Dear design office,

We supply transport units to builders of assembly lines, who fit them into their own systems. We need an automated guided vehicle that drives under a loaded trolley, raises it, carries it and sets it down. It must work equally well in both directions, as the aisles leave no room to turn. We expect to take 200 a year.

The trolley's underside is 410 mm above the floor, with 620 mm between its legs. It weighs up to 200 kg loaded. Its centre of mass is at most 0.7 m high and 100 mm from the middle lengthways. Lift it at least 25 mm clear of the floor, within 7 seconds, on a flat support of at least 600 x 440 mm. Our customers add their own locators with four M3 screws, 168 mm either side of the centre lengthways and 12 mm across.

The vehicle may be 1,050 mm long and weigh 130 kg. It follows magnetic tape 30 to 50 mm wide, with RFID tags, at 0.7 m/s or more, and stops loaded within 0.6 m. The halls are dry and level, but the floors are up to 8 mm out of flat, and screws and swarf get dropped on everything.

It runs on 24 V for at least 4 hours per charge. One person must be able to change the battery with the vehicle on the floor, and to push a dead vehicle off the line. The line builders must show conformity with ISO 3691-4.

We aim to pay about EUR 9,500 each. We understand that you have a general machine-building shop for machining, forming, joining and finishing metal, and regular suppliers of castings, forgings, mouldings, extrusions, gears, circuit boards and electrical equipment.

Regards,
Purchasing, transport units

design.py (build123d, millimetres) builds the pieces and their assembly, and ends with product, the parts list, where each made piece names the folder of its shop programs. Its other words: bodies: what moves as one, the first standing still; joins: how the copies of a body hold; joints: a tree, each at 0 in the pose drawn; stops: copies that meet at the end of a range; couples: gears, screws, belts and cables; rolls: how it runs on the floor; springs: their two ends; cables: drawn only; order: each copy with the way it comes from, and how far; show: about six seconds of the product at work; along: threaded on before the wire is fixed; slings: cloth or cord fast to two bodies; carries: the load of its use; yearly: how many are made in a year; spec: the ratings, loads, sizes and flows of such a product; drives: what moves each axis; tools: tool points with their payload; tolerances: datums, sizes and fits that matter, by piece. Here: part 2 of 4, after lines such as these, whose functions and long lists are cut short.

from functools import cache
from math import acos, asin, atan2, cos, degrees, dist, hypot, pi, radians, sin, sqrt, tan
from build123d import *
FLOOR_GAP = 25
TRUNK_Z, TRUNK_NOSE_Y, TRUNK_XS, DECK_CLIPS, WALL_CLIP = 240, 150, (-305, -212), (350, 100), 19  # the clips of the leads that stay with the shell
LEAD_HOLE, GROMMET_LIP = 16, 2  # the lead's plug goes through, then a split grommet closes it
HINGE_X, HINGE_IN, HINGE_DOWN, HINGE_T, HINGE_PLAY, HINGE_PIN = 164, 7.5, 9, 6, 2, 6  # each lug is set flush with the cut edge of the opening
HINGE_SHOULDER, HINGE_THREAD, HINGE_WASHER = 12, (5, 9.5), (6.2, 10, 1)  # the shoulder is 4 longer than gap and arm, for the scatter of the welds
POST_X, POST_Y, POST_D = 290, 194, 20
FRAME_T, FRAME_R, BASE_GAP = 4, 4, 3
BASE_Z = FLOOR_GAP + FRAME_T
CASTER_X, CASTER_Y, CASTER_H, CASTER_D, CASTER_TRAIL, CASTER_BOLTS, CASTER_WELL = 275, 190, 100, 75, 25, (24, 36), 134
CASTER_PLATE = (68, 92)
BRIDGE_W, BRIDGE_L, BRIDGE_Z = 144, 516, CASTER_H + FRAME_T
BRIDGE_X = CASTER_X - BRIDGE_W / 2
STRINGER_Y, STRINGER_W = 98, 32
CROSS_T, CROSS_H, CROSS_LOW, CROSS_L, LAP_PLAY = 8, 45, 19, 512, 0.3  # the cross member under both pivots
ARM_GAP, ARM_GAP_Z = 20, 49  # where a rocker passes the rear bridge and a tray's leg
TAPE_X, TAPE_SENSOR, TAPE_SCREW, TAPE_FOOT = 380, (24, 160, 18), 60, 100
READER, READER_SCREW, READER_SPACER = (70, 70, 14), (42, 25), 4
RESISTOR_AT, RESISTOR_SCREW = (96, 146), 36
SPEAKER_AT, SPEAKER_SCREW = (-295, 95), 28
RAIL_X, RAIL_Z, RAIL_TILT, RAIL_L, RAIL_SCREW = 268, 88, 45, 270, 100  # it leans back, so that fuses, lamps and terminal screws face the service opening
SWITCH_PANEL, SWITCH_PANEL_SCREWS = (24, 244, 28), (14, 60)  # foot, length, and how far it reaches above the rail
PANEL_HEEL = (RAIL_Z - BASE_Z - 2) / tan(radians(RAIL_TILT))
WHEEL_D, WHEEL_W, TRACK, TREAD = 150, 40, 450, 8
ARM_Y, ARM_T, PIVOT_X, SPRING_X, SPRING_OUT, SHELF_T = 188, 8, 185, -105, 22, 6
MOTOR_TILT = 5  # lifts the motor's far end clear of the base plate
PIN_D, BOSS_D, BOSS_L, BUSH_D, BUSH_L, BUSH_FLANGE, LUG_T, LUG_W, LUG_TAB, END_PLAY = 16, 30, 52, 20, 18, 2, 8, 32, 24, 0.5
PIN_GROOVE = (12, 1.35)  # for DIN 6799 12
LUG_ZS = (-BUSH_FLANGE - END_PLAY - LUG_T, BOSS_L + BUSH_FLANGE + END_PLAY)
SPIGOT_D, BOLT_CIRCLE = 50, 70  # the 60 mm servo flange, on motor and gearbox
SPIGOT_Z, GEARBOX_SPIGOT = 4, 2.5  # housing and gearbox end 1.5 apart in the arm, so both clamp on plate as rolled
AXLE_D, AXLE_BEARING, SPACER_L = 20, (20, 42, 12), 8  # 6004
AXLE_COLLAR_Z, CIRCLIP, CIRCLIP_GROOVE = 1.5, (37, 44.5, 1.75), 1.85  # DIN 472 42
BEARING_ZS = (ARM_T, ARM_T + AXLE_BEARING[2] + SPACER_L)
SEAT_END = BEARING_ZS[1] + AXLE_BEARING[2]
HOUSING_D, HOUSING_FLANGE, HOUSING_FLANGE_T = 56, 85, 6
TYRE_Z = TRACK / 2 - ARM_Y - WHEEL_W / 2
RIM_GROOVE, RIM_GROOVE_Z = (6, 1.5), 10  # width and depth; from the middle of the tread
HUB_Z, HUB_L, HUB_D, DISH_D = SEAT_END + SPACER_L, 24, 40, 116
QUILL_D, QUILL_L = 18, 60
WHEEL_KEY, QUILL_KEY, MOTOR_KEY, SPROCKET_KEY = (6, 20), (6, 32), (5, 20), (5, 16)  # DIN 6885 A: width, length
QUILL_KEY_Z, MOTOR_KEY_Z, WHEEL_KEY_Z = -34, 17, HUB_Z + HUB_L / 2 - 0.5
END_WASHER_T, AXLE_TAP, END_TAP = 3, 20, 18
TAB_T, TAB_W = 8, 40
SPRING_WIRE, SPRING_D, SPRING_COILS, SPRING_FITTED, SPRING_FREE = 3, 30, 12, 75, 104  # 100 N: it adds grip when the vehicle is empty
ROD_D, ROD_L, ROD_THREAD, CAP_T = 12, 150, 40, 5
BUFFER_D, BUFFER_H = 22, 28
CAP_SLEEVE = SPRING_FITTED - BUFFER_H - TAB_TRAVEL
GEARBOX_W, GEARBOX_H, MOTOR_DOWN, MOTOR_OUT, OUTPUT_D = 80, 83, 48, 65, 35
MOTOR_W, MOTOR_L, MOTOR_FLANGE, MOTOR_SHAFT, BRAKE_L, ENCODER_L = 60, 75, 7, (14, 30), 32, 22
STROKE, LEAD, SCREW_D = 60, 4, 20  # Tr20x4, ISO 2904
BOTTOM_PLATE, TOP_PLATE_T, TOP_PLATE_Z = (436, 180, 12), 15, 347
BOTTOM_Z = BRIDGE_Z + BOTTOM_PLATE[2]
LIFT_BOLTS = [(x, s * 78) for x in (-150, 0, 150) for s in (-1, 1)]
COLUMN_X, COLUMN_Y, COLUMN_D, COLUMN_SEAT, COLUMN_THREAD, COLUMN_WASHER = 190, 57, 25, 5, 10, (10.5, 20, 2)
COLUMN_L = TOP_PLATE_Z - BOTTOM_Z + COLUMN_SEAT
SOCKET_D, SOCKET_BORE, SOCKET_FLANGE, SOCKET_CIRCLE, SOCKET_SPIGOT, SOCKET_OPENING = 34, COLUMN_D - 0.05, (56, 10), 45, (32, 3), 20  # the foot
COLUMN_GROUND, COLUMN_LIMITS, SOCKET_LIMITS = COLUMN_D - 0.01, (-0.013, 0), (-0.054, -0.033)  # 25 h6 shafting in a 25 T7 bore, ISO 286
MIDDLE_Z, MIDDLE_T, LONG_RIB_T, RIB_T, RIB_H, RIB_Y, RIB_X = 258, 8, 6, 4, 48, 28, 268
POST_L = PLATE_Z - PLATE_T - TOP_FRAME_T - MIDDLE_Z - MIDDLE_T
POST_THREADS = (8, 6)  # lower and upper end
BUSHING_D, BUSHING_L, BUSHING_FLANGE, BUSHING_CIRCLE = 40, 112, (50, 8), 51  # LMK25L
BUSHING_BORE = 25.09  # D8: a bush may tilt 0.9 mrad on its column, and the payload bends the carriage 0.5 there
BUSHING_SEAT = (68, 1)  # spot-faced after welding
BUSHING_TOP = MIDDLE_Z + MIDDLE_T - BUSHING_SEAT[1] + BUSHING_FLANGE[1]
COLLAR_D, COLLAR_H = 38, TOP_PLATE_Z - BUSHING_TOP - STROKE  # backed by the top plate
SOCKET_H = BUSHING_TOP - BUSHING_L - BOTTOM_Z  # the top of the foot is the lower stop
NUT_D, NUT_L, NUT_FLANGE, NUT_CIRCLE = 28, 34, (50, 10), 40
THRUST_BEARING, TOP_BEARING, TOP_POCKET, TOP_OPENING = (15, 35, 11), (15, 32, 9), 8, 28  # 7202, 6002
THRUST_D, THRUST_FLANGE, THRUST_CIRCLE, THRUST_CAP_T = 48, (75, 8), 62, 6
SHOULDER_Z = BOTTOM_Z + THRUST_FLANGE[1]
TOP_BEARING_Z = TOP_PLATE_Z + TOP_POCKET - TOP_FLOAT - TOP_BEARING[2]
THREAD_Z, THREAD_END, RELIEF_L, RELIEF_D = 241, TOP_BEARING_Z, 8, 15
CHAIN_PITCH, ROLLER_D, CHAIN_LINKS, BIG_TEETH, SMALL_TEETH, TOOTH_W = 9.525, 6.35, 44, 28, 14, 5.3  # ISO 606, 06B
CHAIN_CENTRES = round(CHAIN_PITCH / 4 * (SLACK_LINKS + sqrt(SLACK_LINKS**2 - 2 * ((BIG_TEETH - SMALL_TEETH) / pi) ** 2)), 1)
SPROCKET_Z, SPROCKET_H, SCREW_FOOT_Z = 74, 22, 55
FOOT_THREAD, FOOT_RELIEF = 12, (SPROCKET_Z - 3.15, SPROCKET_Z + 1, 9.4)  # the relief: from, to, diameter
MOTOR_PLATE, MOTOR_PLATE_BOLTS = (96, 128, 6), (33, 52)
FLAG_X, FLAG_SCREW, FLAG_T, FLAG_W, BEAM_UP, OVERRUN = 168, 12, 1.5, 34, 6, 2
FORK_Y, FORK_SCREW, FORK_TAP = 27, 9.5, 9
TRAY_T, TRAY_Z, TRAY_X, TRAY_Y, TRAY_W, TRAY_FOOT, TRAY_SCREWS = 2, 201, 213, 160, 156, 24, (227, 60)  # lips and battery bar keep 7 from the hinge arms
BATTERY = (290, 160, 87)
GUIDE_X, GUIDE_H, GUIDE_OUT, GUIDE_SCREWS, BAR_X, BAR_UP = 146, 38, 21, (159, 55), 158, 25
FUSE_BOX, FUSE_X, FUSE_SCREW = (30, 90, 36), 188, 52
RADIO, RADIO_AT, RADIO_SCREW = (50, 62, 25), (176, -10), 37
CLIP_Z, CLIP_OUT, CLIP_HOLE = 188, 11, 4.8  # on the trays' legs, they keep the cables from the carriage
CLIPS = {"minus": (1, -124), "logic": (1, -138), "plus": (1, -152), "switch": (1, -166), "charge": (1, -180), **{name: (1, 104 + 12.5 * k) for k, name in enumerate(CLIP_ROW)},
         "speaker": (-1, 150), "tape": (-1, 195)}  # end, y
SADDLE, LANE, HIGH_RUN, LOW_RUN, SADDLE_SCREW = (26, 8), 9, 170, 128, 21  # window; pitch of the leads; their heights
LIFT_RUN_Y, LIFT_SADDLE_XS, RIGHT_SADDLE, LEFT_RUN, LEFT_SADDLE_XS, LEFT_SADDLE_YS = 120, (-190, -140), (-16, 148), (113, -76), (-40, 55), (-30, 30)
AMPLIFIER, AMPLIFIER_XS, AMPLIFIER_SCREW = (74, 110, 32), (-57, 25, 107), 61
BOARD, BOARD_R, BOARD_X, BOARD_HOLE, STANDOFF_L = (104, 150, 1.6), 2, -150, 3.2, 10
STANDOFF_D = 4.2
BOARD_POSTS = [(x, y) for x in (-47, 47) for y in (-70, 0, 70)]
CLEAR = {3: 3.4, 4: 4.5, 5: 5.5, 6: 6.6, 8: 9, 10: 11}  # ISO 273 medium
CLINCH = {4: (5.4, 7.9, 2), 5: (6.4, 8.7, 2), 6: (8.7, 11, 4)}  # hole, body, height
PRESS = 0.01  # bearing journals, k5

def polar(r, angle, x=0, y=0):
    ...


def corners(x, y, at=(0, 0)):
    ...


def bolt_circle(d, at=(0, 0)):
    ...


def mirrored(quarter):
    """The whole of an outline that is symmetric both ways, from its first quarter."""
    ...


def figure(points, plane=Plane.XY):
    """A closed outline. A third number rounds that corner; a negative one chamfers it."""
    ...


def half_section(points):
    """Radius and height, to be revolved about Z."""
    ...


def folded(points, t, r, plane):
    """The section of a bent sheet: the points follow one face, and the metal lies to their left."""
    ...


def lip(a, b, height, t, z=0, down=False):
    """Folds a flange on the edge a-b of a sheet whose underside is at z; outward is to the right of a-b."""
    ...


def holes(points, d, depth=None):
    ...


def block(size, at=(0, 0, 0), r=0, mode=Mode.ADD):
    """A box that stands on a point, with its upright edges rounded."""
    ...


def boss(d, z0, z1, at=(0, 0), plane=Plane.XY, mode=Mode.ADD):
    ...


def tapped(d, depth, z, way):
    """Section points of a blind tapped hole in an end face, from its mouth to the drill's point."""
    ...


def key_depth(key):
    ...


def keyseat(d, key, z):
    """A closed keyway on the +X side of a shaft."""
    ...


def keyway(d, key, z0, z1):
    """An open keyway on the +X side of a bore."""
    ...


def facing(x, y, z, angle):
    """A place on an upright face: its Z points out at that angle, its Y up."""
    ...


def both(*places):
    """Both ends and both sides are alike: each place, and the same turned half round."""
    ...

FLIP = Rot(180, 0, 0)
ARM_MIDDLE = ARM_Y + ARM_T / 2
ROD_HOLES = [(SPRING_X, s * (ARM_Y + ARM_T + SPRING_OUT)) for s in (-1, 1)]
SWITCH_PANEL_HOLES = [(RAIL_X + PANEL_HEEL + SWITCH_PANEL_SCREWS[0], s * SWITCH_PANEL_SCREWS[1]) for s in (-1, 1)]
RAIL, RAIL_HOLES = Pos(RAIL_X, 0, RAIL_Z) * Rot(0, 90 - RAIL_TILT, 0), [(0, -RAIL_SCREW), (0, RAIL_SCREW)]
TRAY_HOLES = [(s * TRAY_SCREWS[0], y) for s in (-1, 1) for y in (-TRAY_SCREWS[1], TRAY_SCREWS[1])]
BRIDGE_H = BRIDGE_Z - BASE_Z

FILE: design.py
def make_stringer():
    """Its outer face is at y = 0. It is notched at both ends, so that the same piece straddles the cross member on either side."""
    with BuildPart() as part:
        extrude(folded([(0, 0), (0, BRIDGE_H), (-STRINGER_W, BRIDGE_H)], FRAME_T, FRAME_R, Plane.YZ), BRIDGE_X, both=True)
        for s in (-1, 1):
            block((CROSS_T + LAP_PLAY, STRINGER_W, CROSS_H + LAP_PLAY / 2), (s * PIVOT_X, 0, 0), mode=Mode.SUBTRACT)
        holes([(x, y - STRINGER_Y) for x, y in LIFT_BOLTS if y > 0], CLINCH[6][0])
    return part.part


def make_cross_member():
    """Carries the stringers' load out to the pivot lugs; its ends pass under the rockers."""
    half = [(CROSS_L / 2, 0), (CROSS_L / 2, CROSS_LOW, 3), (ARM_Y - 18, CROSS_LOW, 10), (ARM_Y - 48, CROSS_H, 20)]
    with BuildPart() as part:
        extrude(figure(half + [(-x, y, *r) for x, y, *r in reversed(half)]), CROSS_T)
    return part.part


def make_pivot_lug():
    """Straddles the cross member, with its tabs in the base plate."""
    foot, tab, slot = BASE_Z - WHEEL_D / 2, LUG_TAB / 2, (CROSS_T + LAP_PLAY) / 2
    half = [(slot, foot + CROSS_LOW + LAP_PLAY / 2), (slot, foot - FRAME_T + 0.5), (tab, foot - FRAME_T + 0.5), (tab, foot), (LUG_W / 2, foot), (LUG_W / 2, 18, 14)]
    with BuildPart() as part:
        extrude(figure(half + [(-x, y, *r) for x, y, *r in reversed(half)]), LUG_T)
        holes([(0, 0)], PIN_D)
    return part.part


def make_switch_panel():
    """A desk on the base plate between the rear casters; the middle of the rail is at x = 0."""
    foot, length, above = SWITCH_PANEL
    top = polar(above, 180 - RAIL_TILT, 0, RAIL_Z - BASE_Z)
    with BuildPart() as part:
        extrude(folded([(PANEL_HEEL + foot, TRAY_T), (PANEL_HEEL, TRAY_T), top], TRAY_T, TRAY_T, Plane.XZ), length / 2, both=True)
        holes([(x - RAIL_X, y) for x, y in SWITCH_PANEL_HOLES], CLEAR[4], 3)
        holes([Pos(-RAIL_X, 0, -BASE_Z) * RAIL * Pos(*at) for at in RAIL_HOLES], CLINCH[4][0], 3)
    return part.part


def make_tape_bracket():
    y, top, end = TAPE_SENSOR[1] / 2 + 4, FLOOR_GAP + TAPE_SENSOR[2] - BASE_Z, TAPE_FOOT + 8
    with BuildPart() as part:
        extrude(folded([(-end, 0), (-y, 0), (-y, top), (y, top), (y, 0), (end, 0)], TRAY_T, TRAY_T, Plane.YZ), TAPE_SENSOR[0] / 2, both=True)
        holes([(0, s * y) for s in (-1, 1) for y in (TAPE_SCREW, TAPE_FOOT)], CLEAR[4])
    return part.part


CLIP_PLACES = [facing(end * TRAY_X, y, CLIP_Z, 90 - end * 90) for end, y in CLIPS.values()]
FUSE_HOLES = [(FUSE_X, -FUSE_SCREW), (FUSE_X, FUSE_SCREW)]


def tray(side):
    """A bridge from one caster bridge to the other, with its top at z = 0."""
    x, low = TRAY_X - TRAY_T, BRIDGE_Z - TRAY_Z
    points = [(-TRAY_X - TRAY_FOOT, low), (-x, low), (-x, -TRAY_T), (x, -TRAY_T), (x, low), (TRAY_X + TRAY_FOOT, low)]
    extrude(folded(points, TRAY_T, TRAY_T, Plane.XZ), TRAY_W / 2, both=True)
    holes(TRAY_HOLES, CLEAR[4])
    holes([Pos(0, -side * TRAY_Y, -TRAY_Z) * p for p in CLIP_PLACES if side * p.position.Y > 0], CLIP_HOLE, 4)
    with BuildSketch(Plane.YZ) as window:
        with Locations((0, low / 2)):
            RectangleRounded(TRAY_W - 32, 54, 10)
    extrude(window.sketch, TRAY_X + 1, both=True, mode=Mode.SUBTRACT)
    block((4 * TRAY_FOOT, ARM_GAP, -low / 2), (TRAY_X, side * (ARM_MIDDLE - TRAY_Y), low), mode=Mode.SUBTRACT)


def make_battery_tray():
    x, y = BATTERY[0] / 2, TRAY_W / 2
    with BuildPart() as part:
        tray(-1)
        lip((x, y), (-x, y), 18, TRAY_T, -TRAY_T)
        lip((-x, -y), (x, -y), 18, TRAY_T, -TRAY_T, down=True)
        holes(corners(*GUIDE_SCREWS), CLINCH[5][0])
        holes(FUSE_HOLES, CLINCH[4][0])
    return part.part


def make_battery_guide():
    """The face that guides the battery is at x = 0."""
    y = BATTERY[1] / 2
    with BuildPart() as part:
        extrude(folded([(GUIDE_OUT, y), (0, y), (0, -y), (GUIDE_OUT, -y)], TRAY_T, TRAY_T, Plane.XY.offset(2 * TRAY_T)), GUIDE_H - 2 * TRAY_T)
        extrude(folded([(0, 3 * TRAY_T), (0, 0), (GUIDE_OUT, 0)], TRAY_T, TRAY_T, Plane.XZ), y - 16, both=True)
        holes([(GUIDE_SCREWS[0] - GUIDE_X, s * GUIDE_SCREWS[1]) for s in (-1, 1)], CLEAR[5], 3)
        holes([Pos(BAR_X - GUIDE_X, 0, BAR_UP) * Rot(90, 0, 0)], CLINCH[5][0])
    return part.part


def make_battery_bar():
    with BuildPart() as part:
        block((2 * BAR_X + 16, 22, TRAY_T), r=4)
        holes([(-BAR_X, 0), (BAR_X, 0)], CLEAR[5])
    return part.part


AMPLIFIER_HOLES = [(x, s * AMPLIFIER_SCREW) for x in AMPLIFIER_XS for s in (-1, 1)]
RADIO_HOLES = [(RADIO_AT[0], RADIO_AT[1] + s * RADIO_SCREW) for s in (-1, 1)]
HIGH_SADDLES = [*((x, LIFT_RUN_Y) for x in LIFT_SADDLE_XS), RIGHT_SADDLE]


def make_electrical_panel():
    x, inner, y = TRAY_X - 8, COLUMN_X - BUSHING_D / 2 - 5, TRAY_W / 2
    with BuildPart() as part:
        tray(1)
        lip((x, y), (-x, y), 16, TRAY_T, -TRAY_T, down=True)
        lip((-inner, -y), (inner, -y), 16, TRAY_T, -TRAY_T, down=True)
        holes([(x, y - TRAY_Y) for x, y in HIGH_SADDLES], CLIP_HOLE)
        holes(AMPLIFIER_HOLES + RADIO_HOLES, CLINCH[4][0])
        holes([(BOARD_X + x, y) for x, y in BOARD_POSTS], STANDOFF_D)
    return part.part


def make_controller_board():
    with BuildPart() as part:
        block(BOARD, r=BOARD_R)
        holes(BOARD_POSTS, BOARD_HOLE)
    return part.part


# ---------------------------------------------------------------- drive unit
ARM_BOLTS = [polar(BOLT_CIRCLE / 2, a - MOTOR_TILT) for a in range(45, 360, 90)]


def make_swing_arm():
    """The rocker's plate, the same on both sides: spring tab, axle, pivot, and a step for the caster's shelf."""
    tail, step, end, seat = SPRING_X - TAB_W / 2 - 4, CASTER_X - CASTER_PLATE[0] / 2, CASTER_X + CASTER_PLATE[0] / 2 - 6, CASTER_H - WHEEL_D / 2
    lower = [(tail, -14, 4), (-66, -14, 20), (-30, -46, 40), (38, -46, 40), (PIVOT_X - 50, -22, 40), (PIVOT_X + 18, -22, 16), (step, seat), (step, seat + SHELF_T), (end, seat + SHELF_T)]
    upper = [(end, seat + SHELF_T + 8, 4), (step, 54, 60), (PIVOT_X - 40, 30, 100), (30, 46, 60), (-30, 46, 40), (-66, 14, 20), (tail, 14, 4)]
    with BuildPart() as part:
        extrude(figure(lower + upper), ARM_T)
        holes([(0, 0)], SPIGOT_D)
        holes(ARM_BOLTS, CLEAR[6])
        holes([(PIVOT_X, 0)], BOSS_D + 0.2)
    return part.part


def make_caster_shelf():
    with BuildPart() as part:
        block((*CASTER_PLATE, SHELF_T), r=8)
        holes(corners(*CASTER_BOLTS), CLEAR[8])
    return part.part


def make_spring_tab():
    with BuildPart() as part:
        w = TAB_W / 2
        extrude(figure([(-w, -SPRING_OUT), (w, -SPRING_OUT), (w, w, 12), (-w, w, 12)]), TAB_T)
        holes([(0, 0)], ROD_D + 3.5)
    return part.part


def make_pivot_boss():
    """Flush with the arm's inner face, and welded on the outer side only."""
    with BuildPart() as part:
        revolve(half_section([(BUSH_D / 2, 0, -0.5), (BOSS_D / 2, 0, -0.5), (BOSS_D / 2, BOSS_L, -0.5), (BUSH_D / 2, BOSS_L, -0.5)]), Axis.Z)
    return part.part


def make_pivot_bush():
    bore, seat = PIN_D / 2 + 0.03, BUSH_D / 2 + 0.025  # the bore closes by 0.05 as the bush is pressed in
    with BuildPart() as part:
        revolve(half_section([(bore, -BUSH_FLANGE), (13, -BUSH_FLANGE), (13, 0), (seat, 0), (seat, BUSH_L, -0.5), (bore, BUSH_L, -0.4)]), Axis.Z)
    return part.part


PIN_GRIP = LUG_ZS[1] + LUG_T - LUG_ZS[0] + END_PLAY


def make_pivot_pin():
    r, root, groove = PIN_D / 2 - 0.025, PIN_GROOVE[0] / 2, -PIN_GRIP - PIN_GROOVE[1]
    with BuildPart() as part:
        revolve(half_section([(0, 3), (11, 3, -0.5), (11, 0), (r, 0), (r, -PIN_GRIP), (root, -PIN_GRIP), (root, groove), (r, groove), (r, groove - 3, -1), (0, groove - 3)]), Axis.Z)
    return part.part


def make_bearing_housing():
    seat, spigot, flange, end = AXLE_BEARING[1] / 2, SPIGOT_D / 2 - 0.015, ARM_T + HOUSING_FLANGE_T, SEAT_END + 3
    groove, near, far = CIRCLIP[1] / 2, BEARING_ZS[0] - CIRCLIP_GROOVE, BEARING_ZS[0]
    with BuildPart() as part:
        revolve(half_section([(seat, SPIGOT_Z, -0.5), (spigot, SPIGOT_Z, -0.5), (spigot, ARM_T), (HOUSING_FLANGE / 2, ARM_T, -0.5), (HOUSING_FLANGE / 2, flange, -0.5),
                              (HOUSING_D / 2, flange), (HOUSING_D / 2, end, -1), (18, end), (18, SEAT_END), (seat, SEAT_END), (seat, far), (groove, far), (groove, near), (seat, near)]), Axis.Z)
        holes(bolt_circle(BOLT_CIRCLE), CLEAR[6])
    return part.part


def make_axle():
    journal, seat, quill, end = (AXLE_D + PRESS) / 2, AXLE_D / 2 - 0.02, QUILL_D / 2 - 0.01, HUB_Z + HUB_L - 0.5
    with BuildPart() as part:
        revolve(half_section([(0, -QUILL_L), (quill, -QUILL_L, -1), (quill, AXLE_COLLAR_Z), (12.5, AXLE_COLLAR_Z), (12.5, BEARING_ZS[0]), (journal, BEARING_ZS[0]),
                              (journal, SEAT_END), (seat, SEAT_END), (seat, end, -1), *tapped(8, AXLE_TAP, end, -1)]), Axis.Z)
        keyseat(AXLE_D, WHEEL_KEY, WHEEL_KEY_Z)
        keyseat(QUILL_D, QUILL_KEY, QUILL_KEY_Z)
    return part.part


def sleeve(bore, outside, length, edge=0.3):
    with BuildPart() as part:
        revolve(half_section([(bore / 2, 0, -edge), (outside / 2, 0, -edge), (outside / 2, length, -edge), (bore / 2, length, -edge)]), Axis.Z)
    return part.part


def make_axle_spacer():
    return sleeve(AXLE_D + 0.2, 25, SPACER_L)


def make_housing_spacer():
    return sleeve(36, AXLE_BEARING[1] - 0.2, SPACER_L)


def rim_line(middle):
    """The rim from its inner edge to its outer one. The tyre keys into its two grooves, and into the knurl on the lands."""
    rim, half, (width, depth) = WHEEL_D / 2 - TREAD, WHEEL_W / 2, RIM_GROOVE
    grooves = [(r, middle + z + s * width / 2) for z in (-RIM_GROOVE_Z, RIM_GROOVE_Z) for r, s in ((rim, -1), (rim - depth, -1), (rim - depth, 1), (rim, 1))]
    return [(rim, middle - half), *grooves, (rim, middle + half)]


def make_wheel_core():
    with BuildPart() as part:
        revolve(half_section([(AXLE_D / 2, HUB_Z, -0.5), (DISH_D / 2, HUB_Z), (DISH_D / 2, TYRE_Z, -1), *rim_line(TYRE_Z + WHEEL_W / 2), (HUB_D / 2, TYRE_Z + WHEEL_W),
                              (HUB_D / 2, HUB_Z + HUB_L, -1), (AXLE_D / 2, HUB_Z + HUB_L)]), Axis.Z)
        keyway(AXLE_D, WHEEL_KEY, HUB_Z, HUB_Z + HUB_L)
    return part.part


def make_tyre():
    half = WHEEL_W / 2
    with BuildPart() as part:
        revolve(half_section([(WHEEL_D / 2 - 0.4, -half, 3), (WHEEL_D / 2, 0), (WHEEL_D / 2 - 0.4, half, 3), *rim_line(0)[::-1]]), Axis.Z)
    return part.part


def make_end_washer():
    with BuildPart() as part:
        boss(32, 0, END_WASHER_T)
        holes([(0, 0)], CLEAR[8])
    return part.part


def make_spring():  # the coils are drawn as a tube
    with BuildPart() as part:
        boss(SPRING_D, 0, SPRING_FITTED)
        holes([(0, 0)], SPRING_D - 2 * SPRING_WIRE)
    return part.part


def make_spring_rod():
    with BuildPart() as part:
        revolve(half_section([(0, ROD_L), (ROD_D / 2, ROD_L, -1.2), (ROD_D / 2, 0), *tapped(6, END_TAP, 0, 1)]), Axis.Z)
    return part.part


def make_spring_cap():
    """Seats and guides the spring, and carries the bump stop."""
    bore = ROD_D / 2 + 0.25
    with BuildPart() as part:
        revolve(half_section([(bore, CAP_T), (17, CAP_T, -0.5), (17, 0), (BUFFER_D / 2, 0), (BUFFER_D / 2, -CAP_SLEEVE, -1), (bore, -CAP_SLEEVE)]), Axis.Z)
    return part.part


def make_buffer():
    return sleeve(ROD_D - 0.4, BUFFER_D, BUFFER_H, 0.5)


# ---------------------------------------------------------------- bought gearmotors, the output along +Z from the mounting face and the motor along -X
MOTOR_ON = Location(Plane((-MOTOR_OUT, 0, -MOTOR_DOWN), x_dir=(0, 0, -1), z_dir=(1, 0, 0)))
INPUT_END = MOTOR_OUT - OUTPUT_D / 2 - 0.2


def make_gearbox():
    with BuildPart() as part:
        block((GEARBOX_W, GEARBOX_W, GEARBOX_H), (0, 0, -GEARBOX_H), 10)
        block((MOTOR_OUT, MOTOR_W, MOTOR_W), (-MOTOR_OUT / 2, 0, -MOTOR_DOWN - MOTOR_W / 2))
        revolve(half_section([(0, 0), (SPIGOT_D / 2 - 0.015, 0), (SPIGOT_D / 2 - 0.015, GEARBOX_SPIGOT, -0.5), (0, GEARBOX_SPIGOT)]), Axis.Z)
        boss(OUTPUT_D, 3 - GEARBOX_H, 0, mode=Mode.SUBTRACT)
        boss(30, -1, GEARBOX_SPIGOT, mode=Mode.SUBTRACT)
        face = Plane(MOTOR_ON)
        boss(SPIGOT_D, 0, 4, plane=face, mode=Mode.SUBTRACT)
        boss(30, 0, MOTOR_OUT, plane=face, mode=Mode.SUBTRACT)
        for at in bolt_circle(BOLT_CIRCLE):
            boss(6, -14, 0, at, mode=Mode.SUBTRACT)
            boss(5, 0, 12, at, face, Mode.SUBTRACT)
    return part.part


def make_gearbox_input():
    with BuildPart() as part:
        revolve(half_section([(0, 4), (14.95, 4), (14.95, INPUT_END - 6), (5, INPUT_END), (0, INPUT_END)]), Axis.Z)
        boss(MOTOR_SHAFT[0] - 2 * PRESS, 4, MOTOR_SHAFT[1] + 2, mode=Mode.SUBTRACT)
        keyway(MOTOR_SHAFT[0], MOTOR_KEY, 4, MOTOR_SHAFT[1])
    return part.part


def output_hub():
    r = OUTPUT_D / 2 - 0.05
    return half_section([(0, 0), (r, 0), (r, 2 - MOTOR_DOWN), (r - 0.4, -MOTOR_DOWN), (r, -2 - MOTOR_DOWN), (r, 3.1 - GEARBOX_H), (0, 3.1 - GEARBOX_H)])


def make_hollow_output():
    with BuildPart() as part:
        revolve(output_hub(), Axis.Z)
        boss(QUILL_D, -QUILL_L - 5, 0, mode=Mode.SUBTRACT)
        keyway(QUILL_D, QUILL_KEY, -QUILL_L, 0)
    return part.part


LIFT_FACE = BOTTOM_Z + MOTOR_PLATE[2]


def make_solid_output():
    d, end = THRUST_BEARING[0], LIFT_FACE - SPROCKET_Z
    with BuildPart() as part:
        revolve(output_hub(), Axis.Z)
        revolve(half_section([(0, 0), (10, 0), (10, end - SPROCKET_H), (d / 2, end - SPROCKET_H), (d / 2, end, -0.5), (0, end)]), Axis.Z)
        keyseat(d, SPROCKET_KEY, end - SPROCKET_H / 2)
    return part.part


def make_motor():
    """Flange, stator and end shields; the shaft points along +Z."""
    w = MOTOR_W / 2
    with BuildPart() as part:
        block((MOTOR_W, MOTOR_W, MOTOR_FLANGE), (0, 0, -MOTOR_FLANGE), 4)
        extrude(figure(mirrored([(w, w, -18.5)]), Plane.XY.offset(-MOTOR_L)), MOTOR_L)
        boss(SPIGOT_D - 0.03, 0, 3)
        block((18, 12, 10), (0, w + 6, -MOTOR_L + 6), 2)
        boss(35, 10 - MOTOR_L, -10, mode=Mode.SUBTRACT)
        holes([(0, 0)], MOTOR_SHAFT[0] + 0.05)
        holes(bolt_circle(BOLT_CIRCLE), CLEAR[5])
    return part.part


def make_motor_rotor():
    d, length = MOTOR_SHAFT
    back = -MOTOR_L - BRAKE_L
    with BuildPart() as part:
        revolve(half_section([(0, length), (d / 2, length, -0.5), (d / 2, -10.1), (17, -10.1), (17, 10.1 - MOTOR_L), (d / 2, 10.1 - MOTOR_L), (d / 2, back), (4, back), (4, back - 14), (0, back - 14)]), Axis.Z)
        keyseat(d, MOTOR_KEY, MOTOR_KEY_Z)
    return part.part


def make_motor_brake():
    with BuildPart() as part:
        boss(58, -MOTOR_L - BRAKE_L, -MOTOR_L)
        block((12, 12, 10), (0, 33, -MOTOR_L - 20), 2)
        holes([(0, 0)], MOTOR_SHAFT[0] + 1)
    return part.part


def make_motor_encoder():
    back = -MOTOR_L - BRAKE_L
    with BuildPart() as part:
        revolve(half_section([(4.5, back), (28, back), (28, back - ENCODER_L, 3), (0, back - ENCODER_L), (0, back - 16), (4.5, back - 16)]), Axis.Z)
        block((12, 12, 10), (0, 32, back - 14), 2)
    return part.part


# ---------------------------------------------------------------- lift
COLUMNS = corners(COLUMN_X, COLUMN_Y)
LIFT_MOTOR_AT = (-CHAIN_CENTRES, 0)
MOTOR_PLATE_HOLES = corners(*MOTOR_PLATE_BOLTS, LIFT_MOTOR_AT)
READER_LEAD, READER_HOLE = (AMPLIFIER_XS[2] - 24, 0), 11  # passes the reader's M8 plug, and no finger
SOCKET_HOLES = [p for at in COLUMNS for p in bolt_circle(SOCKET_CIRCLE, at)]
LOW_SADDLES = [*(Pos(x, LEFT_RUN[1], BOTTOM_Z) * Rot(0, 0, 90) for x in LEFT_SADDLE_XS), *(Pos(LEFT_RUN[0], y, BOTTOM_Z) for y in LEFT_SADDLE_YS)]
SADDLE_HOLES = [tuple((p * Pos(SADDLE_SCREW, 0)).position)[:2] for p in LOW_SADDLES]


def make_bottom_plate():
    """Also the lid of the box in which the chain runs."""
    t = BOTTOM_PLATE[2]
    with BuildPart() as part:
        block(BOTTOM_PLATE, r=BOTTOM_PLATE[1] / 2 - COLUMN_Y)
        block((84, 72, t), (*LIFT_MOTOR_AT, 0), 8, Mode.SUBTRACT)
        holes([READER_LEAD], READER_HOLE)
        holes([(0, 0)], THRUST_D)
        holes(bolt_circle(THRUST_CIRCLE) + MOTOR_PLATE_HOLES + SOCKET_HOLES, 6)
        holes(SADDLE_HOLES, 4)
        holes(LIFT_BOLTS, CLEAR[6])
        for at in COLUMNS:
            boss(SOCKET_SPIGOT[0], t - SOCKET_SPIGOT[1], t, at, mode=Mode.SUBTRACT)
    return part.part


FORK_HOLES = [(s * (FLAG_X + FLAG_W / 4 + x), s * FORK_Y) for s in (-1, 1) for x in (-FORK_SCREW, FORK_SCREW)]
TOP_SEAT = TOP_BEARING[1] + 0.02  # G7


def make_top_plate():
    end, side = COLUMN_X + 20, COLUMN_Y + 20
    with BuildPart() as part:
        extrude(figure(mirrored([(end, side, 18), (COLUMN_X - 24, side, 20), (COLUMN_X - 80, 40, 40)])), TOP_PLATE_T)
        boss(TOP_SEAT, 0, TOP_POCKET, mode=Mode.SUBTRACT)
        holes([(0, 0)], TOP_OPENING)
        holes(COLUMNS, CLEAR[COLUMN_THREAD])
        for at in COLUMNS:
            boss(COLUMN_D, 0, COLUMN_SEAT, at, mode=Mode.SUBTRACT)
        for s in (-1, 1):
            block((TOP_PLATE_T, FLAG_W + 6, TOP_PLATE_T), (s * (FLAG_X + FLAG_W / 4), 0, 0), 4, Mode.SUBTRACT)
        blind = half_section([(0, TOP_PLATE_T), *tapped(3, FORK_TAP, TOP_PLATE_T, -1)])
        for at in FORK_HOLES:
            revolve(Pos(*at) * blind, Axis((*at, 0), (0, 0, 1)), mode=Mode.SUBTRACT)
    return part.part


BUSHING_HOLES = [p for at in COLUMNS for p in bolt_circle(BUSHING_CIRCLE, at)]
FLAG_HOLES = corners(FLAG_X, FLAG_SCREW)


def make_middle_plate():
    pad, arm = COLUMN_Y + 26, POST_Y + 16
    with BuildPart() as part:
        extrude(figure(mirrored([(POST_X + 16, arm, 14), (RIB_X - 6, arm, 6), (RIB_X - 16, pad, 24), (COLUMN_X - 28, pad, 10), (COLUMN_X - 50, RIB_Y + 13, 30)])), MIDDLE_T)
        holes([(0, 0)], NUT_D + 0.3)
        holes(bolt_circle(NUT_CIRCLE), CLEAR[5])
        holes(COLUMNS, BUSHING_D + 0.4)
        for at in COLUMNS:
            boss(BUSHING_SEAT[0], MIDDLE_T - BUSHING_SEAT[1], MIDDLE_T, at, mode=Mode.SUBTRACT)
        holes(BUSHING_HOLES, 5)
        holes(FLAG_HOLES, 3)
        holes(corners(POST_X, POST_Y), CLEAR[8])
    return part.part


def make_long_rib():
    with BuildPart() as part:
        extrude(figure([(-RIB_X, 0), (-RIB_X, -RIB_H), (RIB_X, -RIB_H), (RIB_X, 0)]), LONG_RIB_T)
    return part.part


def make_cross_rib():
    end, knee = POST_Y + 10, RIB_Y + 30
    with BuildPart() as part:
        extrude(figure([(-end, 0), (-end, -12, 4), (-knee, -RIB_H, 30), (knee, -RIB_H, 30), (end, -12, 4), (end, 0)]), RIB_T)
    return part.part


def make_column():
    r = COLUMN_GROUND / 2
    with BuildPart() as part:
        revolve(half_section([(0, 0), (r, 0, -0.8), (r, COLUMN_L, -0.8), *tapped(COLUMN_THREAD, END_TAP, COLUMN_L, -1)]), Axis.Z)
    return part.part


def make_column_foot():
    """The underside of its flange is at z = 0; the column is pressed down on to the shoulder there."""
    bore, spigot, low, (flange, t) = SOCKET_BORE / 2, SOCKET_SPIGOT[0] / 2 - 0.015, 0.5 - SOCKET_SPIGOT[1], SOCKET_FLANGE
    with BuildPart() as part:
        revolve(half_section([(bore, SOCKET_H, -0.5), (SOCKET_D / 2, SOCKET_H, -0.5), (SOCKET_D / 2, t), (flange / 2, t, -0.5), (flange / 2, 0, -0.5), (spigot, 0), (spigot, low, -0.5),
                              (SOCKET_OPENING / 2, low), (SOCKET_OPENING / 2, 0), (bore, 0)]), Axis.Z)
        holes(bolt_circle(SOCKET_CIRCLE), CLEAR[6])
    return part.part


def make_post():
    lower, upper = POST_THREADS
    with BuildPart() as part:
        revolve(half_section([*tapped(lower, END_TAP, 0, 1)[::-1], (POST_D / 2, 0, -0.8), (POST_D / 2, POST_L, -0.8), *tapped(upper, END_TAP, POST_L, -1)]), Axis.Z)
    return part.part


def make_stop_collar():
    with BuildPart() as part:
        add(sleeve(COLUMN_D + 0.1, COLLAR_D, COLLAR_H, 0.5))
        boss(6, 0, COLLAR_D, (0, COLLAR_H / 2), Plane.YZ, Mode.SUBTRACT)
    return part.part


def thread_turn(r0, w0, r1, w1):
    """One right-hand turn of a trapezoidal groove, w0 wide at radius r0 and w1 at r1."""
    with BuildPart() as part:
        sweep(half_section([(r0, -w0 / 2), (r1, -w1 / 2), (r1, w1 / 2), (r0, w0 / 2)]), path=Edge.make_helix(LEAD, LEAD, r1), is_frenet=True)
    return part.part


def groove_width(r, inside=False):
    return LEAD / 2 + 0.1 + 2 * (r - (SCREW_D - LEAD / 2) / 2) * tan(radians(15)) * (-1 if inside else 1)


SCREW_ROOT, NUT_BORE, NUT_ROOT = SCREW_D - LEAD - 0.5, SCREW_D - LEAD, SCREW_D + 0.5
NUT_Z = MIDDLE_Z - NUT_FLANGE[1]
SCREW_TOP = TOP_BEARING_Z + TOP_BEARING[2]
THRUST_Z = SHOULDER_Z - 2 * THRUST_BEARING[2]
NUT_PHASE = (THREAD_Z + LEAD // 2 - NUT_Z) % LEAD


def lead_screw_section():
    """Drawn at its height above the floor."""
    journal, seat, r, relief = (THRUST_BEARING[0] + PRESS) / 2, THRUST_BEARING[0] / 2 - 0.015, SCREW_D / 2, THREAD_Z - RELIEF_L
    foot, (low, high, neck) = FOOT_THREAD / 2, FOOT_RELIEF
    return half_section([(0, SCREW_FOOT_Z), (foot, SCREW_FOOT_Z, -1.2), (foot, low), (neck / 2, low), (neck / 2, high), (seat, high, -0.4), (seat, THRUST_Z), (journal, THRUST_Z), (journal, SHOULDER_Z),
                         (r, SHOULDER_Z), (r, relief), (RELIEF_D / 2, relief), (RELIEF_D / 2, THREAD_Z), (r, THREAD_Z), (r, THREAD_END), (journal, THREAD_END), (journal, SCREW_TOP, -0.5), (0, SCREW_TOP)])


def make_lead_screw():
    crest = SCREW_D / 2 + 0.3
    with BuildPart() as part:
        revolve(lead_screw_section(), Axis.Z)
        keyseat(THRUST_BEARING[0], SPROCKET_KEY, SPROCKET_Z + SPROCKET_H / 2)
        turn = thread_turn(SCREW_ROOT / 2, groove_width(SCREW_ROOT / 2), crest, groove_width(crest))
        with Locations(*[(0, 0, z) for z in range(THREAD_Z - LEAD, THREAD_END + 2, LEAD)]):
            add(turn, mode=Mode.SUBTRACT)
    return part.part


def lift_nut_section():
    bore, (flange, t) = NUT_BORE / 2, NUT_FLANGE
    return half_section([(bore, 0), (flange / 2, 0, -0.5), (flange / 2, t, -0.5), (NUT_D / 2, t), (NUT_D / 2, NUT_L, -1), (bore, NUT_L)])


def make_lift_nut():
    crest = NUT_BORE / 2 - 0.3
    with BuildPart() as part:
        revolve(lift_nut_section(), Axis.Z)
        holes(bolt_circle(NUT_CIRCLE), 5)
        turn = thread_turn(crest, groove_width(crest, True), NUT_ROOT / 2, groove_width(NUT_ROOT / 2, True))
        with Locations(*[(0, 0, z) for z in range(NUT_PHASE - 2 * LEAD, NUT_L + 2, LEAD)]):
            add(turn, mode=Mode.SUBTRACT)
    return part.part

def make_thrust_housing():
    """The underside of its flange is at z = 0."""
    seat, body, top, floor = THRUST_BEARING[1] / 2, THRUST_D / 2 - 0.015, THRUST_FLANGE[1], THRUST_Z - BOTTOM_Z
    with BuildPart() as part:
        revolve(half_section([(seat, top, -0.5), (THRUST_FLANGE[0] / 2, top, -0.5), (THRUST_FLANGE[0] / 2, 0, -0.5), (body, 0), (body, floor - 4, -1), (14.5, floor - 4), (14.5, floor), (seat, floor)]), Axis.Z)
        holes(bolt_circle(THRUST_CIRCLE), CLEAR[6])
    return part.part


def make_thrust_cap():
    with BuildPart() as part:
        boss(THRUST_FLANGE[0] + 4, 0, THRUST_CAP_T)
        holes([(0, 0)], 29)
        holes(bolt_circle(THRUST_CIRCLE), CLEAR[6])
    return part.part


def make_sprocket_spacer():
    return sleeve(THRUST_BEARING[0] + 0.2, 20, THRUST_Z - SPROCKET_Z - SPROCKET_H)


def make_motor_plate():
    """Slides in its slots to tension the chain."""
    with BuildPart() as part:
        block(MOTOR_PLATE, r=8)
        holes([(0, 0)], SPIGOT_D + 0.3)
        holes(bolt_circle(BOLT_CIRCLE), CLEAR[6])
        with BuildSketch():
            with Locations(*corners(*MOTOR_PLATE_BOLTS)):
                SlotOverall(CLEAR[6] + 6, CLEAR[6])
        extrude(amount=MOTOR_PLATE[2], mode=Mode.SUBTRACT)
    return part.part


def flag(length):
    """Stands on the middle plate between two bushes, where the payload doesn't move it; it reaches along -Z, with the middle of its screws at the origin."""
    x = FLAG_W / 4 + FLAG_T / 2
    with BuildPart() as part:
        extrude(folded([(x, -length), (x, 0), (-6, 0)], FLAG_T, FLAG_T, Plane.XZ), FLAG_W / 2, both=True)
        holes([(0, -FLAG_SCREW), (0, FLAG_SCREW)], CLEAR[3])
    return part.part


FLAG_RISE = TOP_PLATE_Z + TOP_PLATE_T + BEAM_UP - MIDDLE_Z - MIDDLE_T


def make_short_flag():
    """Cuts its beam at the top of the stroke."""
    return flag(FLAG_RISE - STROKE + OVERRUN)


def make_long_flag():
    """Leaves its beam at the bottom of the stroke."""
    return flag(FLAG_RISE - OVERRUN)


# ---------------------------------------------------------------- bought pieces inside
def make_guide_bush():
    side, t = BUSHING_FLANGE
    with BuildPart() as part:
        block((side, side, t), (0, 0, -t), 4)
        boss(BUSHING_D, -BUSHING_L, 0)
        holes([(0, 0)], BUSHING_BORE)
        holes(bolt_circle(BUSHING_CIRCLE), CLEAR[5])
    return part.part


def pitch_radius(teeth):
    return CHAIN_PITCH / 2 / sin(pi / teeth)


def sprocket(teeth, hub, set_screw):
    r, seat, bore = pitch_radius(teeth), ROLLER_D / 2 + 0.1, THRUST_BEARING[0]
    with BuildPart() as part:
        with BuildSketch():
            Circle(r + 2.3)
            with PolarLocations(r, teeth):
                Circle(seat, mode=Mode.SUBTRACT)
                Polygon((-1.4, -seat + 0.35), (3, -seat - 1.5), (3, seat + 1.5), (-1.4, seat - 0.35), align=None, mode=Mode.SUBTRACT)
        extrude(amount=TOOTH_W)
        boss(hub, 0, SPROCKET_H)
        holes([(0, 0)], bore)
        keyway(bore, SPROCKET_KEY, 0, SPROCKET_H)
        if set_screw:
            boss(5, 0, hub, (0, SET_SCREW_UP), Plane.XZ, Mode.SUBTRACT)
    return part.part


SET_SCREW_UP = 15


def make_big_sprocket():
    return sprocket(BIG_TEETH, 45, set_screw=False)


def make_small_sprocket():
    return sprocket(SMALL_TEETH, 31, set_screw=True)


def make_chain():  # its links are drawn as one piece
    big = [polar(pitch_radius(BIG_TEETH), k * 360 / BIG_TEETH) for k in range(-8, 9)]
    small = [polar(pitch_radius(SMALL_TEETH), 180 + k * 360 / SMALL_TEETH, -CHAIN_CENTRES) for k in range(-3, 4)]
    gaps = (CHAIN_LINKS - len(big) - len(small)) // 2 + 1

    def strand(a, b):
        return [(a[0] + (b[0] - a[0]) * k / gaps, a[1] + (b[1] - a[1]) * k / gaps) for k in range(1, gaps)]

    rollers = big + strand(big[-1], small[0]) + small + strand(small[-1], big[0])
    links = [Location(((a[0] + b[0]) / 2, (a[1] + b[1]) / 2), degrees(atan2(b[1] - a[1], b[0] - a[0]))) for a, b in zip(rollers, rollers[1:] + rollers[:1])]
    with BuildPart() as part:
        with BuildSketch(Plane.XY.offset(-2.6), Plane.XY.offset(TOOTH_W + 0.2)):
            with Locations(*rollers):
                Circle(4.1)
            with Locations(*links):
                Rectangle(CHAIN_PITCH, 6)
        extrude(amount=2.4)
        with BuildSketch(Plane.XY.offset(-0.2)):
            with Locations(*rollers):
                Circle(ROLLER_D / 2)
        extrude(amount=TOOTH_W + 0.4)
    return part.part


def make_fork_sensor():
    """The flag passes along Z through the gap, which opens toward -Y."""
    with BuildPart() as part:
        block((2 * FORK_SCREW + 7, 8, 3), r=2)
        block((13, 20, BEAM_UP + 4), (0, -7, 0))
        block((5, 9, BEAM_UP + 4), (0, -12.5, 0), mode=Mode.SUBTRACT)
        holes([(-FORK_SCREW, 0), (FORK_SCREW, 0)], 3.2)
    return part.part


def make_caster_plate():
    """Top plate, raceway and king pin; the top face is at z = 0."""
    with BuildPart() as part:
        block((*CASTER_PLATE, 3), (0, 0, -3), 8)
        revolve(half_section([(0, -3), (28, -3), (28, -12), (8, -12), (8, -17.1), (13, -17.1), (13, -20), (0, -20)]), Axis.Z)
        holes(corners(*CASTER_BOLTS), CLEAR[8])
    return part.part


CASTER_AXLE = (CASTER_TRAIL, 0, CASTER_D / 2 - CASTER_H)


def make_caster_fork():
    x, _, z = CASTER_AXLE
    with BuildPart() as part:
        boss(58, -17, -12.05)
        holes([(0, 0)], 16.1)
        for s in (-1, 1):
            extrude(figure([(-22, -16), (22, -16), (x + 12, z - 10, 8), (x - 10, z - 10, 8)], Plane.XZ.offset(s * 16.75)), 1.5, both=True)
        boss(10, -21, 21, (x, z), Plane.XZ)
    return part.part


def make_caster_wheel():
    with BuildPart() as part:
        revolve(half_section([(5.03, -15), (12, -15), (14, -9), (26, -9), (28, -14), (CASTER_D / 2, -14, 4), (CASTER_D / 2, 14, 4), (28, 14), (26, 9), (14, 9), (12, 15), (5.03, 15)]), Axis.Z)
    return part.part


def make_tape_sensor():
    with BuildPart() as part:
        block(TAPE_SENSOR, r=2)
        for s in (-1, 1):
            boss(4, TAPE_SENSOR[2] - 9, TAPE_SENSOR[2], (0, s * TAPE_SCREW), mode=Mode.SUBTRACT)
    return part.part


def eared_box(size, screws, ear=3):
    """A housing on a mounting flange."""
    with BuildPart() as part:
        block(size, r=3)
        block((max(2 * max(x for x, _ in screws) + 12, size[0]), max(2 * max(y for _, y in screws) + 12, size[1]), ear), r=3)
        holes(screws, CLEAR[4])
    return part.part


def make_tag_reader():
    return eared_box(READER, corners(*READER_SCREW))


def make_reader_spacer():
    return sleeve(4.3, 9, READER_SPACER)


def make_braking_resistor():
    return eared_box((60, 28, 26), [(-RESISTOR_SCREW, 0), (RESISTOR_SCREW, 0)])


def make_fuse_box():
    return eared_box(FUSE_BOX, [(0, -FUSE_SCREW), (0, FUSE_SCREW)])


def barb():
    """Goes through a tray's sheet, whose face is at z = 0."""
    stem, grip = CLIP_HOLE / 2 - 0.05, -TRAY_T - 0.05
    revolve(half_section([(0, 0), (stem, 0), (stem, grip), (stem + 0.45, grip), (1.6, grip - 3), (0, grip - 3)]), Axis.Z)


def cable_eye():
    """The cable runs along Y."""
    block((10, 8, CLIP_OUT - 3))
    boss(12, -4, 4, (0, CLIP_OUT), Plane.XZ)
    boss(8.4, -4, 4, (0, CLIP_OUT), Plane.XZ, Mode.SUBTRACT)


def saddle_loop(z):
    """The leads run along Y, at that height; the gate through which they are laid in is drawn shut"""
    with BuildSketch(Plane.XZ) as loop:
        with Locations((0, z)):
            RectangleRounded(SADDLE[0] + 4, SADDLE[1] + 4, 4)
            RectangleRounded(*SADDLE, 2, mode=Mode.SUBTRACT)
    extrude(loop.sketch, 3, both=True)
    block((10, 6, z - SADDLE[1] / 2 - 1))


def make_cable_clip():
    with BuildPart() as part:
        cable_eye()
        barb()
    return part.part


def make_wall_clip():
    with BuildPart() as part:
        cable_eye()
        block((WALL_CLIP, WALL_CLIP, 2), r=2)
    return part.part


def make_hanging_saddle():
    with BuildPart() as part:
        saddle_loop(TRAY_Z - TRAY_T - HIGH_RUN)
        barb()
    return part.part


def make_standing_saddle():
    with BuildPart() as part:
        saddle_loop(LOW_RUN - BOTTOM_Z)
        block((SADDLE_SCREW + 10, 10, 3), (SADDLE_SCREW / 2, 0, 0), 3)
        holes([(SADDLE_SCREW, 0)], CLEAR[4])
    return part.part


def make_radio():
    return eared_box(RADIO, [(0, -RADIO_SCREW), (0, RADIO_SCREW)])


def make_speaker():
    with BuildPart() as part:
        block((2 * SPEAKER_SCREW + 12, 2 * SPEAKER_SCREW + 12, 3), r=5)
        revolve(half_section([(0, 3), (32, 3), (32, 34), (28, 34), (9, 24), (0, 27)]), Axis.Z)
        holes(corners(SPEAKER_SCREW, SPEAKER_SCREW), CLEAR[4])
    return part.part


def make_amplifier():
    with BuildPart() as part:
        add(eared_box(AMPLIFIER, [(0, -AMPLIFIER_SCREW), (0, AMPLIFIER_SCREW)]))
        for s in (-1, 1):
            block((64, 12, 10), (0, s * (AMPLIFIER[1] / 2 - 9), AMPLIFIER[2]))
        for x in range(-28, 29, 8):
            block((4, 60, 5), (x, 0, AMPLIFIER[2] - 5), mode=Mode.SUBTRACT)
    return part.part


PLUG_AT = (105, -BATTERY[1] / 2 - 9, 54)


def make_battery():
    with BuildPart() as part:
        block(BATTERY, r=4)
        chamfer(part.edges().group_by(Axis.Z)[0], 2)
        block((48, 18, 16), (*PLUG_AT[:2], PLUG_AT[2] - 8))
        block((90, 28, 22), (0, -BATTERY[1] / 2, 48), mode=Mode.SUBTRACT)
    return part.part


def make_rail():
    """Top-hat rail 35 x 7.5, EN 60715, along Y."""
    with BuildPart() as part:
        extrude(folded([(-17.5, 6.5), (-13.5, 6.5), (-13.5, 0), (13.5, 0), (13.5, 6.5), (17.5, 6.5)], 1, 0.8, Plane.XZ), RAIL_L / 2, both=True)
        holes(RAIL_HOLES, CLEAR[4])
    return part.part


RAIL_UNITS = {"Converter": (80, 54, 70), "Contactor": (80, 45, 82), "Precharge relay": (80, 18, 70), "Terminal block": (80, 54, 64), "Safety relay": (80, 67.5, 86)}
RAIL_STOP = (50, 9.5, 35)
RAIL_ROW = ("Rail stop", "Converter", "Rail stop", "Contactor", "Precharge relay", "Terminal block", "Safety relay", "Rail stop")  # the converter has air on both sides
RAIL_WIDTHS = [RAIL_UNITS.get(name, RAIL_STOP)[1] for name in RAIL_ROW]
RAIL_PLACES = [(name, (sum(RAIL_WIDTHS[:k]) - sum(RAIL_WIDTHS[k + 1:])) / 2) for k, name in enumerate(RAIL_ROW)]


def rail_unit(size):
    """Switchgear with a clip foot and a shoulder of terminals on each side."""
    x, w, h = size
    half = [(17.5, 7.5), (17.5, 6.5), (16, 6.5), (16, 4), (x / 2, 4), (x / 2, 0.65 * h), (22.5, 0.65 * h), (22.5, h)]
    with BuildPart() as part:
        extrude(figure(half + [(-a, b) for a, b in reversed(half)], Plane.XZ), w / 2, both=True)
    return part.part


# ---------------------------------------------------------------- standard parts
HEADS = {"ISO4762": {3: (5.5, 3, 2.5), 4: (7, 4, 3), 5: (8.5, 5, 4), 6: (10, 6, 5), 8: (13, 8, 6), 10: (16, 10, 8)},  # diameter, height, key
         "ISO7380": {3: (5.7, 1.65, 2), 4: (7.6, 2.2, 2.5), 5: (9.5, 2.75, 3), 6: (10.5, 3.3, 4)},
         "ISO10642": {6: (13.44, 3.72, 4)}, "ISO4026": {5: (5, 0, 2.5), 6: (6, 0, 3)}}
NUTS = {"ISO10511 M4": (4, 7, 3.2, 5), "ISO7040 M8": (8, 13, 6.8, 9.2), "ISO7040 M12": (12, 18, 10.8, 14.4), "ISO4035 M12": (12, 18, 6, 6),  # thread, flats, hexagon, height
        "panel nut M22x1.5": (22, 26, 5, 5), "panel nut M18x1": (18, 22, 4, 4)}


@cache
def screw(name):
    norm, size = name.split(" M")
    d, length = map(int, size.split("x"))
    head, high, key = HEADS[norm][d]
    r, tip = d / 2, [(d / 2, -length, -0.1 * d), (0, -length)]
    top = {"ISO4762": [(0, high), (head / 2, high, -0.1 * d), (head / 2, 0), (r, 0)],
           "ISO7380": [(0, high), (0.2 * head, high), (0.36 * head, 0.75 * high), (head / 2, 0.2 * high), (head / 2, 0), (r, 0)],
           "ISO10642": [(0, 0), (head / 2, 0), (r, -high)], "ISO4026": [(0, 0), (r, 0)]}[norm]
    with BuildPart() as part:
        revolve(half_section(top + tip), Axis.Z)
        with BuildSketch(Plane.XY.offset(top[0][1])):
            RegularPolygon(key / 2, 6, major_radius=False)
        extrude(amount=-(0.55 * high or 2.3), mode=Mode.SUBTRACT)
    return part.part


def hex_bolt(d, length, flats, high):
    with BuildPart() as part:
        with BuildSketch():
            RegularPolygon(flats / 2, 6, major_radius=False)
        extrude(amount=high)
        revolve(half_section([(0, 0), (d / 2, 0), (d / 2, -length, -0.1 * d), (0, -length)]), Axis.Z)
    return part.part


@cache
def nut(name):
    d, flats, hexagon, high = NUTS[name]
    with BuildPart() as part:
        with BuildSketch():
            RegularPolygon(flats / 2, 6, major_radius=False)
        extrude(amount=hexagon)
        boss(0.9 * flats, 0, high)
        holes([(0, 0)], d)
    return part.part


@cache
def ring(bore, outside, high):
    with BuildPart() as part:
        boss(outside, 0, high)
        holes([(0, 0)], bore)
    return part.part


@cache
def clinch_nut(d):
    hole, body, high = CLINCH[d]
    with BuildPart() as part:
        boss(body, 0, high)
        boss(hole, -0.9, 0)
        holes([(0, 0)], d)
    return part.part


def e_clip(groove, outside, t):
    with BuildPart() as part:
        add(ring(groove, outside, t))
        block((outside, 0.85 * groove, t), (outside / 2, 0, 0), mode=Mode.SUBTRACT)
    return part.part


def make_circlip():
    with BuildPart() as part:
        add(ring(*CIRCLIP))
        block((CIRCLIP[1], 10, CIRCLIP[2]), (CIRCLIP[1] / 2, 0, 0), mode=Mode.SUBTRACT)
    return part.part


def key(size):
    """Lies in a keyseat whose floor is at x = 0."""
    with BuildPart() as part:
        with BuildSketch(Plane.YZ):
            SlotOverall(size[1], size[0], rotation=90)
        extrude(amount=size[0])
    return part.part


def race_diameter(size):
    return size[0] + 0.32 * (size[1] - size[0])


def ball_row(size, play=0.0):  # the balls, which hold one ring in the other, are drawn as a ridge on the inner ring
    return Pos(0, 0, size[2] / 3 - play) * ring(race_diameter(size) - 1, race_diameter(size) + 2 + 2 * play, size[2] / 3 + 2 * play)


def inner_ring(size):
    balls = ball_row(size)
    with BuildPart() as part:
        add(sleeve(size[0], race_diameter(size), size[2]))
        add(balls)
    return part.part


def outer_ring(size):
    track = ball_row(size, 0.05)
    with BuildPart() as part:
        add(sleeve(race_diameter(size) + 0.1, size[1], size[2]))
        add(track, mode=Mode.SUBTRACT)
    return part.part


def grommet(hole, wall):
    """Slit down one side, so that it goes round a lead that has its plug on; its head lies on z = 0."""
    r, head = hole / 2 + 0.15, hole / 2 + GROMMET_LIP
    with BuildPart() as part:
        revolve(half_section([(2, 1.5), (head, 1.5, 0.7), (head, 0), (r, 0), (r, -wall), (r + 1, -wall), (r - 0.5, -wall - 1.5), (2, -wall - 1.5)]), Axis.Z)
        block((head, 0.2, wall + 3), (head / 2, 0, -wall - 1.5), mode=Mode.SUBTRACT)
    return part.part


def make_hinge_pin():
    """A shoulder screw, ISO 7379: it is tightened against the lug, and the arm floats on it."""
    r, (d, length) = HINGE_PIN / 2 - 0.01, HINGE_THREAD
    with BuildPart() as part:
        revolve(half_section([(0, 4.5), (5, 4.5, -0.5), (5, 0), (r, 0), (r, -HINGE_SHOULDER), (d / 2, -HINGE_SHOULDER), (d / 2, -HINGE_SHOULDER - length, -0.5), (0, -HINGE_SHOULDER - length)]), Axis.Z)
        with BuildSketch(Plane.XY.offset(4.5)):
            RegularPolygon(1.5, 6, major_radius=False)
        extrude(amount=-2.5, mode=Mode.SUBTRACT)
    return part.part


def make_tapping_screw():
    with BuildPart() as part:
        revolve(half_section([(0, 1.8), (2.1, 1.8, 0.7), (2.1, 0), (1.1, 0), (1.1, -4.7), (0.3, -6.5), (0, -6.5)]), Axis.Z)
    return part.part


# ---------------------------------------------------------------- where the copies lie; a fastener's own +Z is the side that it is put in from
def on(places, points=((0, 0),), z=0, flip=False):
    """Each of the points, at that height, on each of the places."""
    places = places if isinstance(places, list) else [places]
    return [p * Pos(x, y, z) * (FLIP if flip else Location()) for p in places for x, y in points]


def in_keyseat(places, d, size, z):
    return [p * Pos(d / 2 - key_depth(size), 0, z) for p in places]


FLOOR = Location()
HUBS = [Pos(0, 0, WHEEL_D / 2) * Rot(-90 * s, 0, 0) * Pos(0, 0, ARM_Y) * Rot(0, 0, s * MOTOR_TILT) for s in (-1, 1)]  # left, right: Z runs out along the axle, and both motors point forward
PIVOTS = [facing(PIVOT_X, s * ARM_Y, WHEEL_D / 2, 90 * s) for s in (-1, 1)]
LIFT_GEARBOX = Pos(*LIFT_MOTOR_AT, LIFT_FACE) * FLIP
MOTORS = [p * MOTOR_ON * Rot(0, 0, turn) for p, turn in zip([*HUBS, LIFT_GEARBOX], (0, 180, 180))]
RODS = [Pos(*at) * Rot(0, 0, turn) for at, turn in zip(ROD_HOLES, (180, 0))]
CASTERS = on(FLOOR, corners(CASTER_X, CASTER_Y), CASTER_H)  # front, then rear
BATTERY_TRAY, PANEL = Pos(0, -TRAY_Y, TRAY_Z), Pos(0, TRAY_Y, TRAY_Z)
GUIDES = [BATTERY_TRAY * p for p in both(Pos(GUIDE_X, 0))]
BAR = BATTERY_TRAY * Pos(0, -BATTERY[1] / 2, BAR_UP) * Rot(90, 0, 0)
BOARD_AT = PANEL * Pos(BOARD_X, 0, STANDOFF_L - TRAY_T)
COLLARS = [Pos(x, y, BUSHING_TOP + STROKE) * Rot(0, 0, 90 if y > 0 else -90) for x, y in COLUMNS]
SMALL_SPROCKET = Pos(*LIFT_MOTOR_AT, SPROCKET_Z)
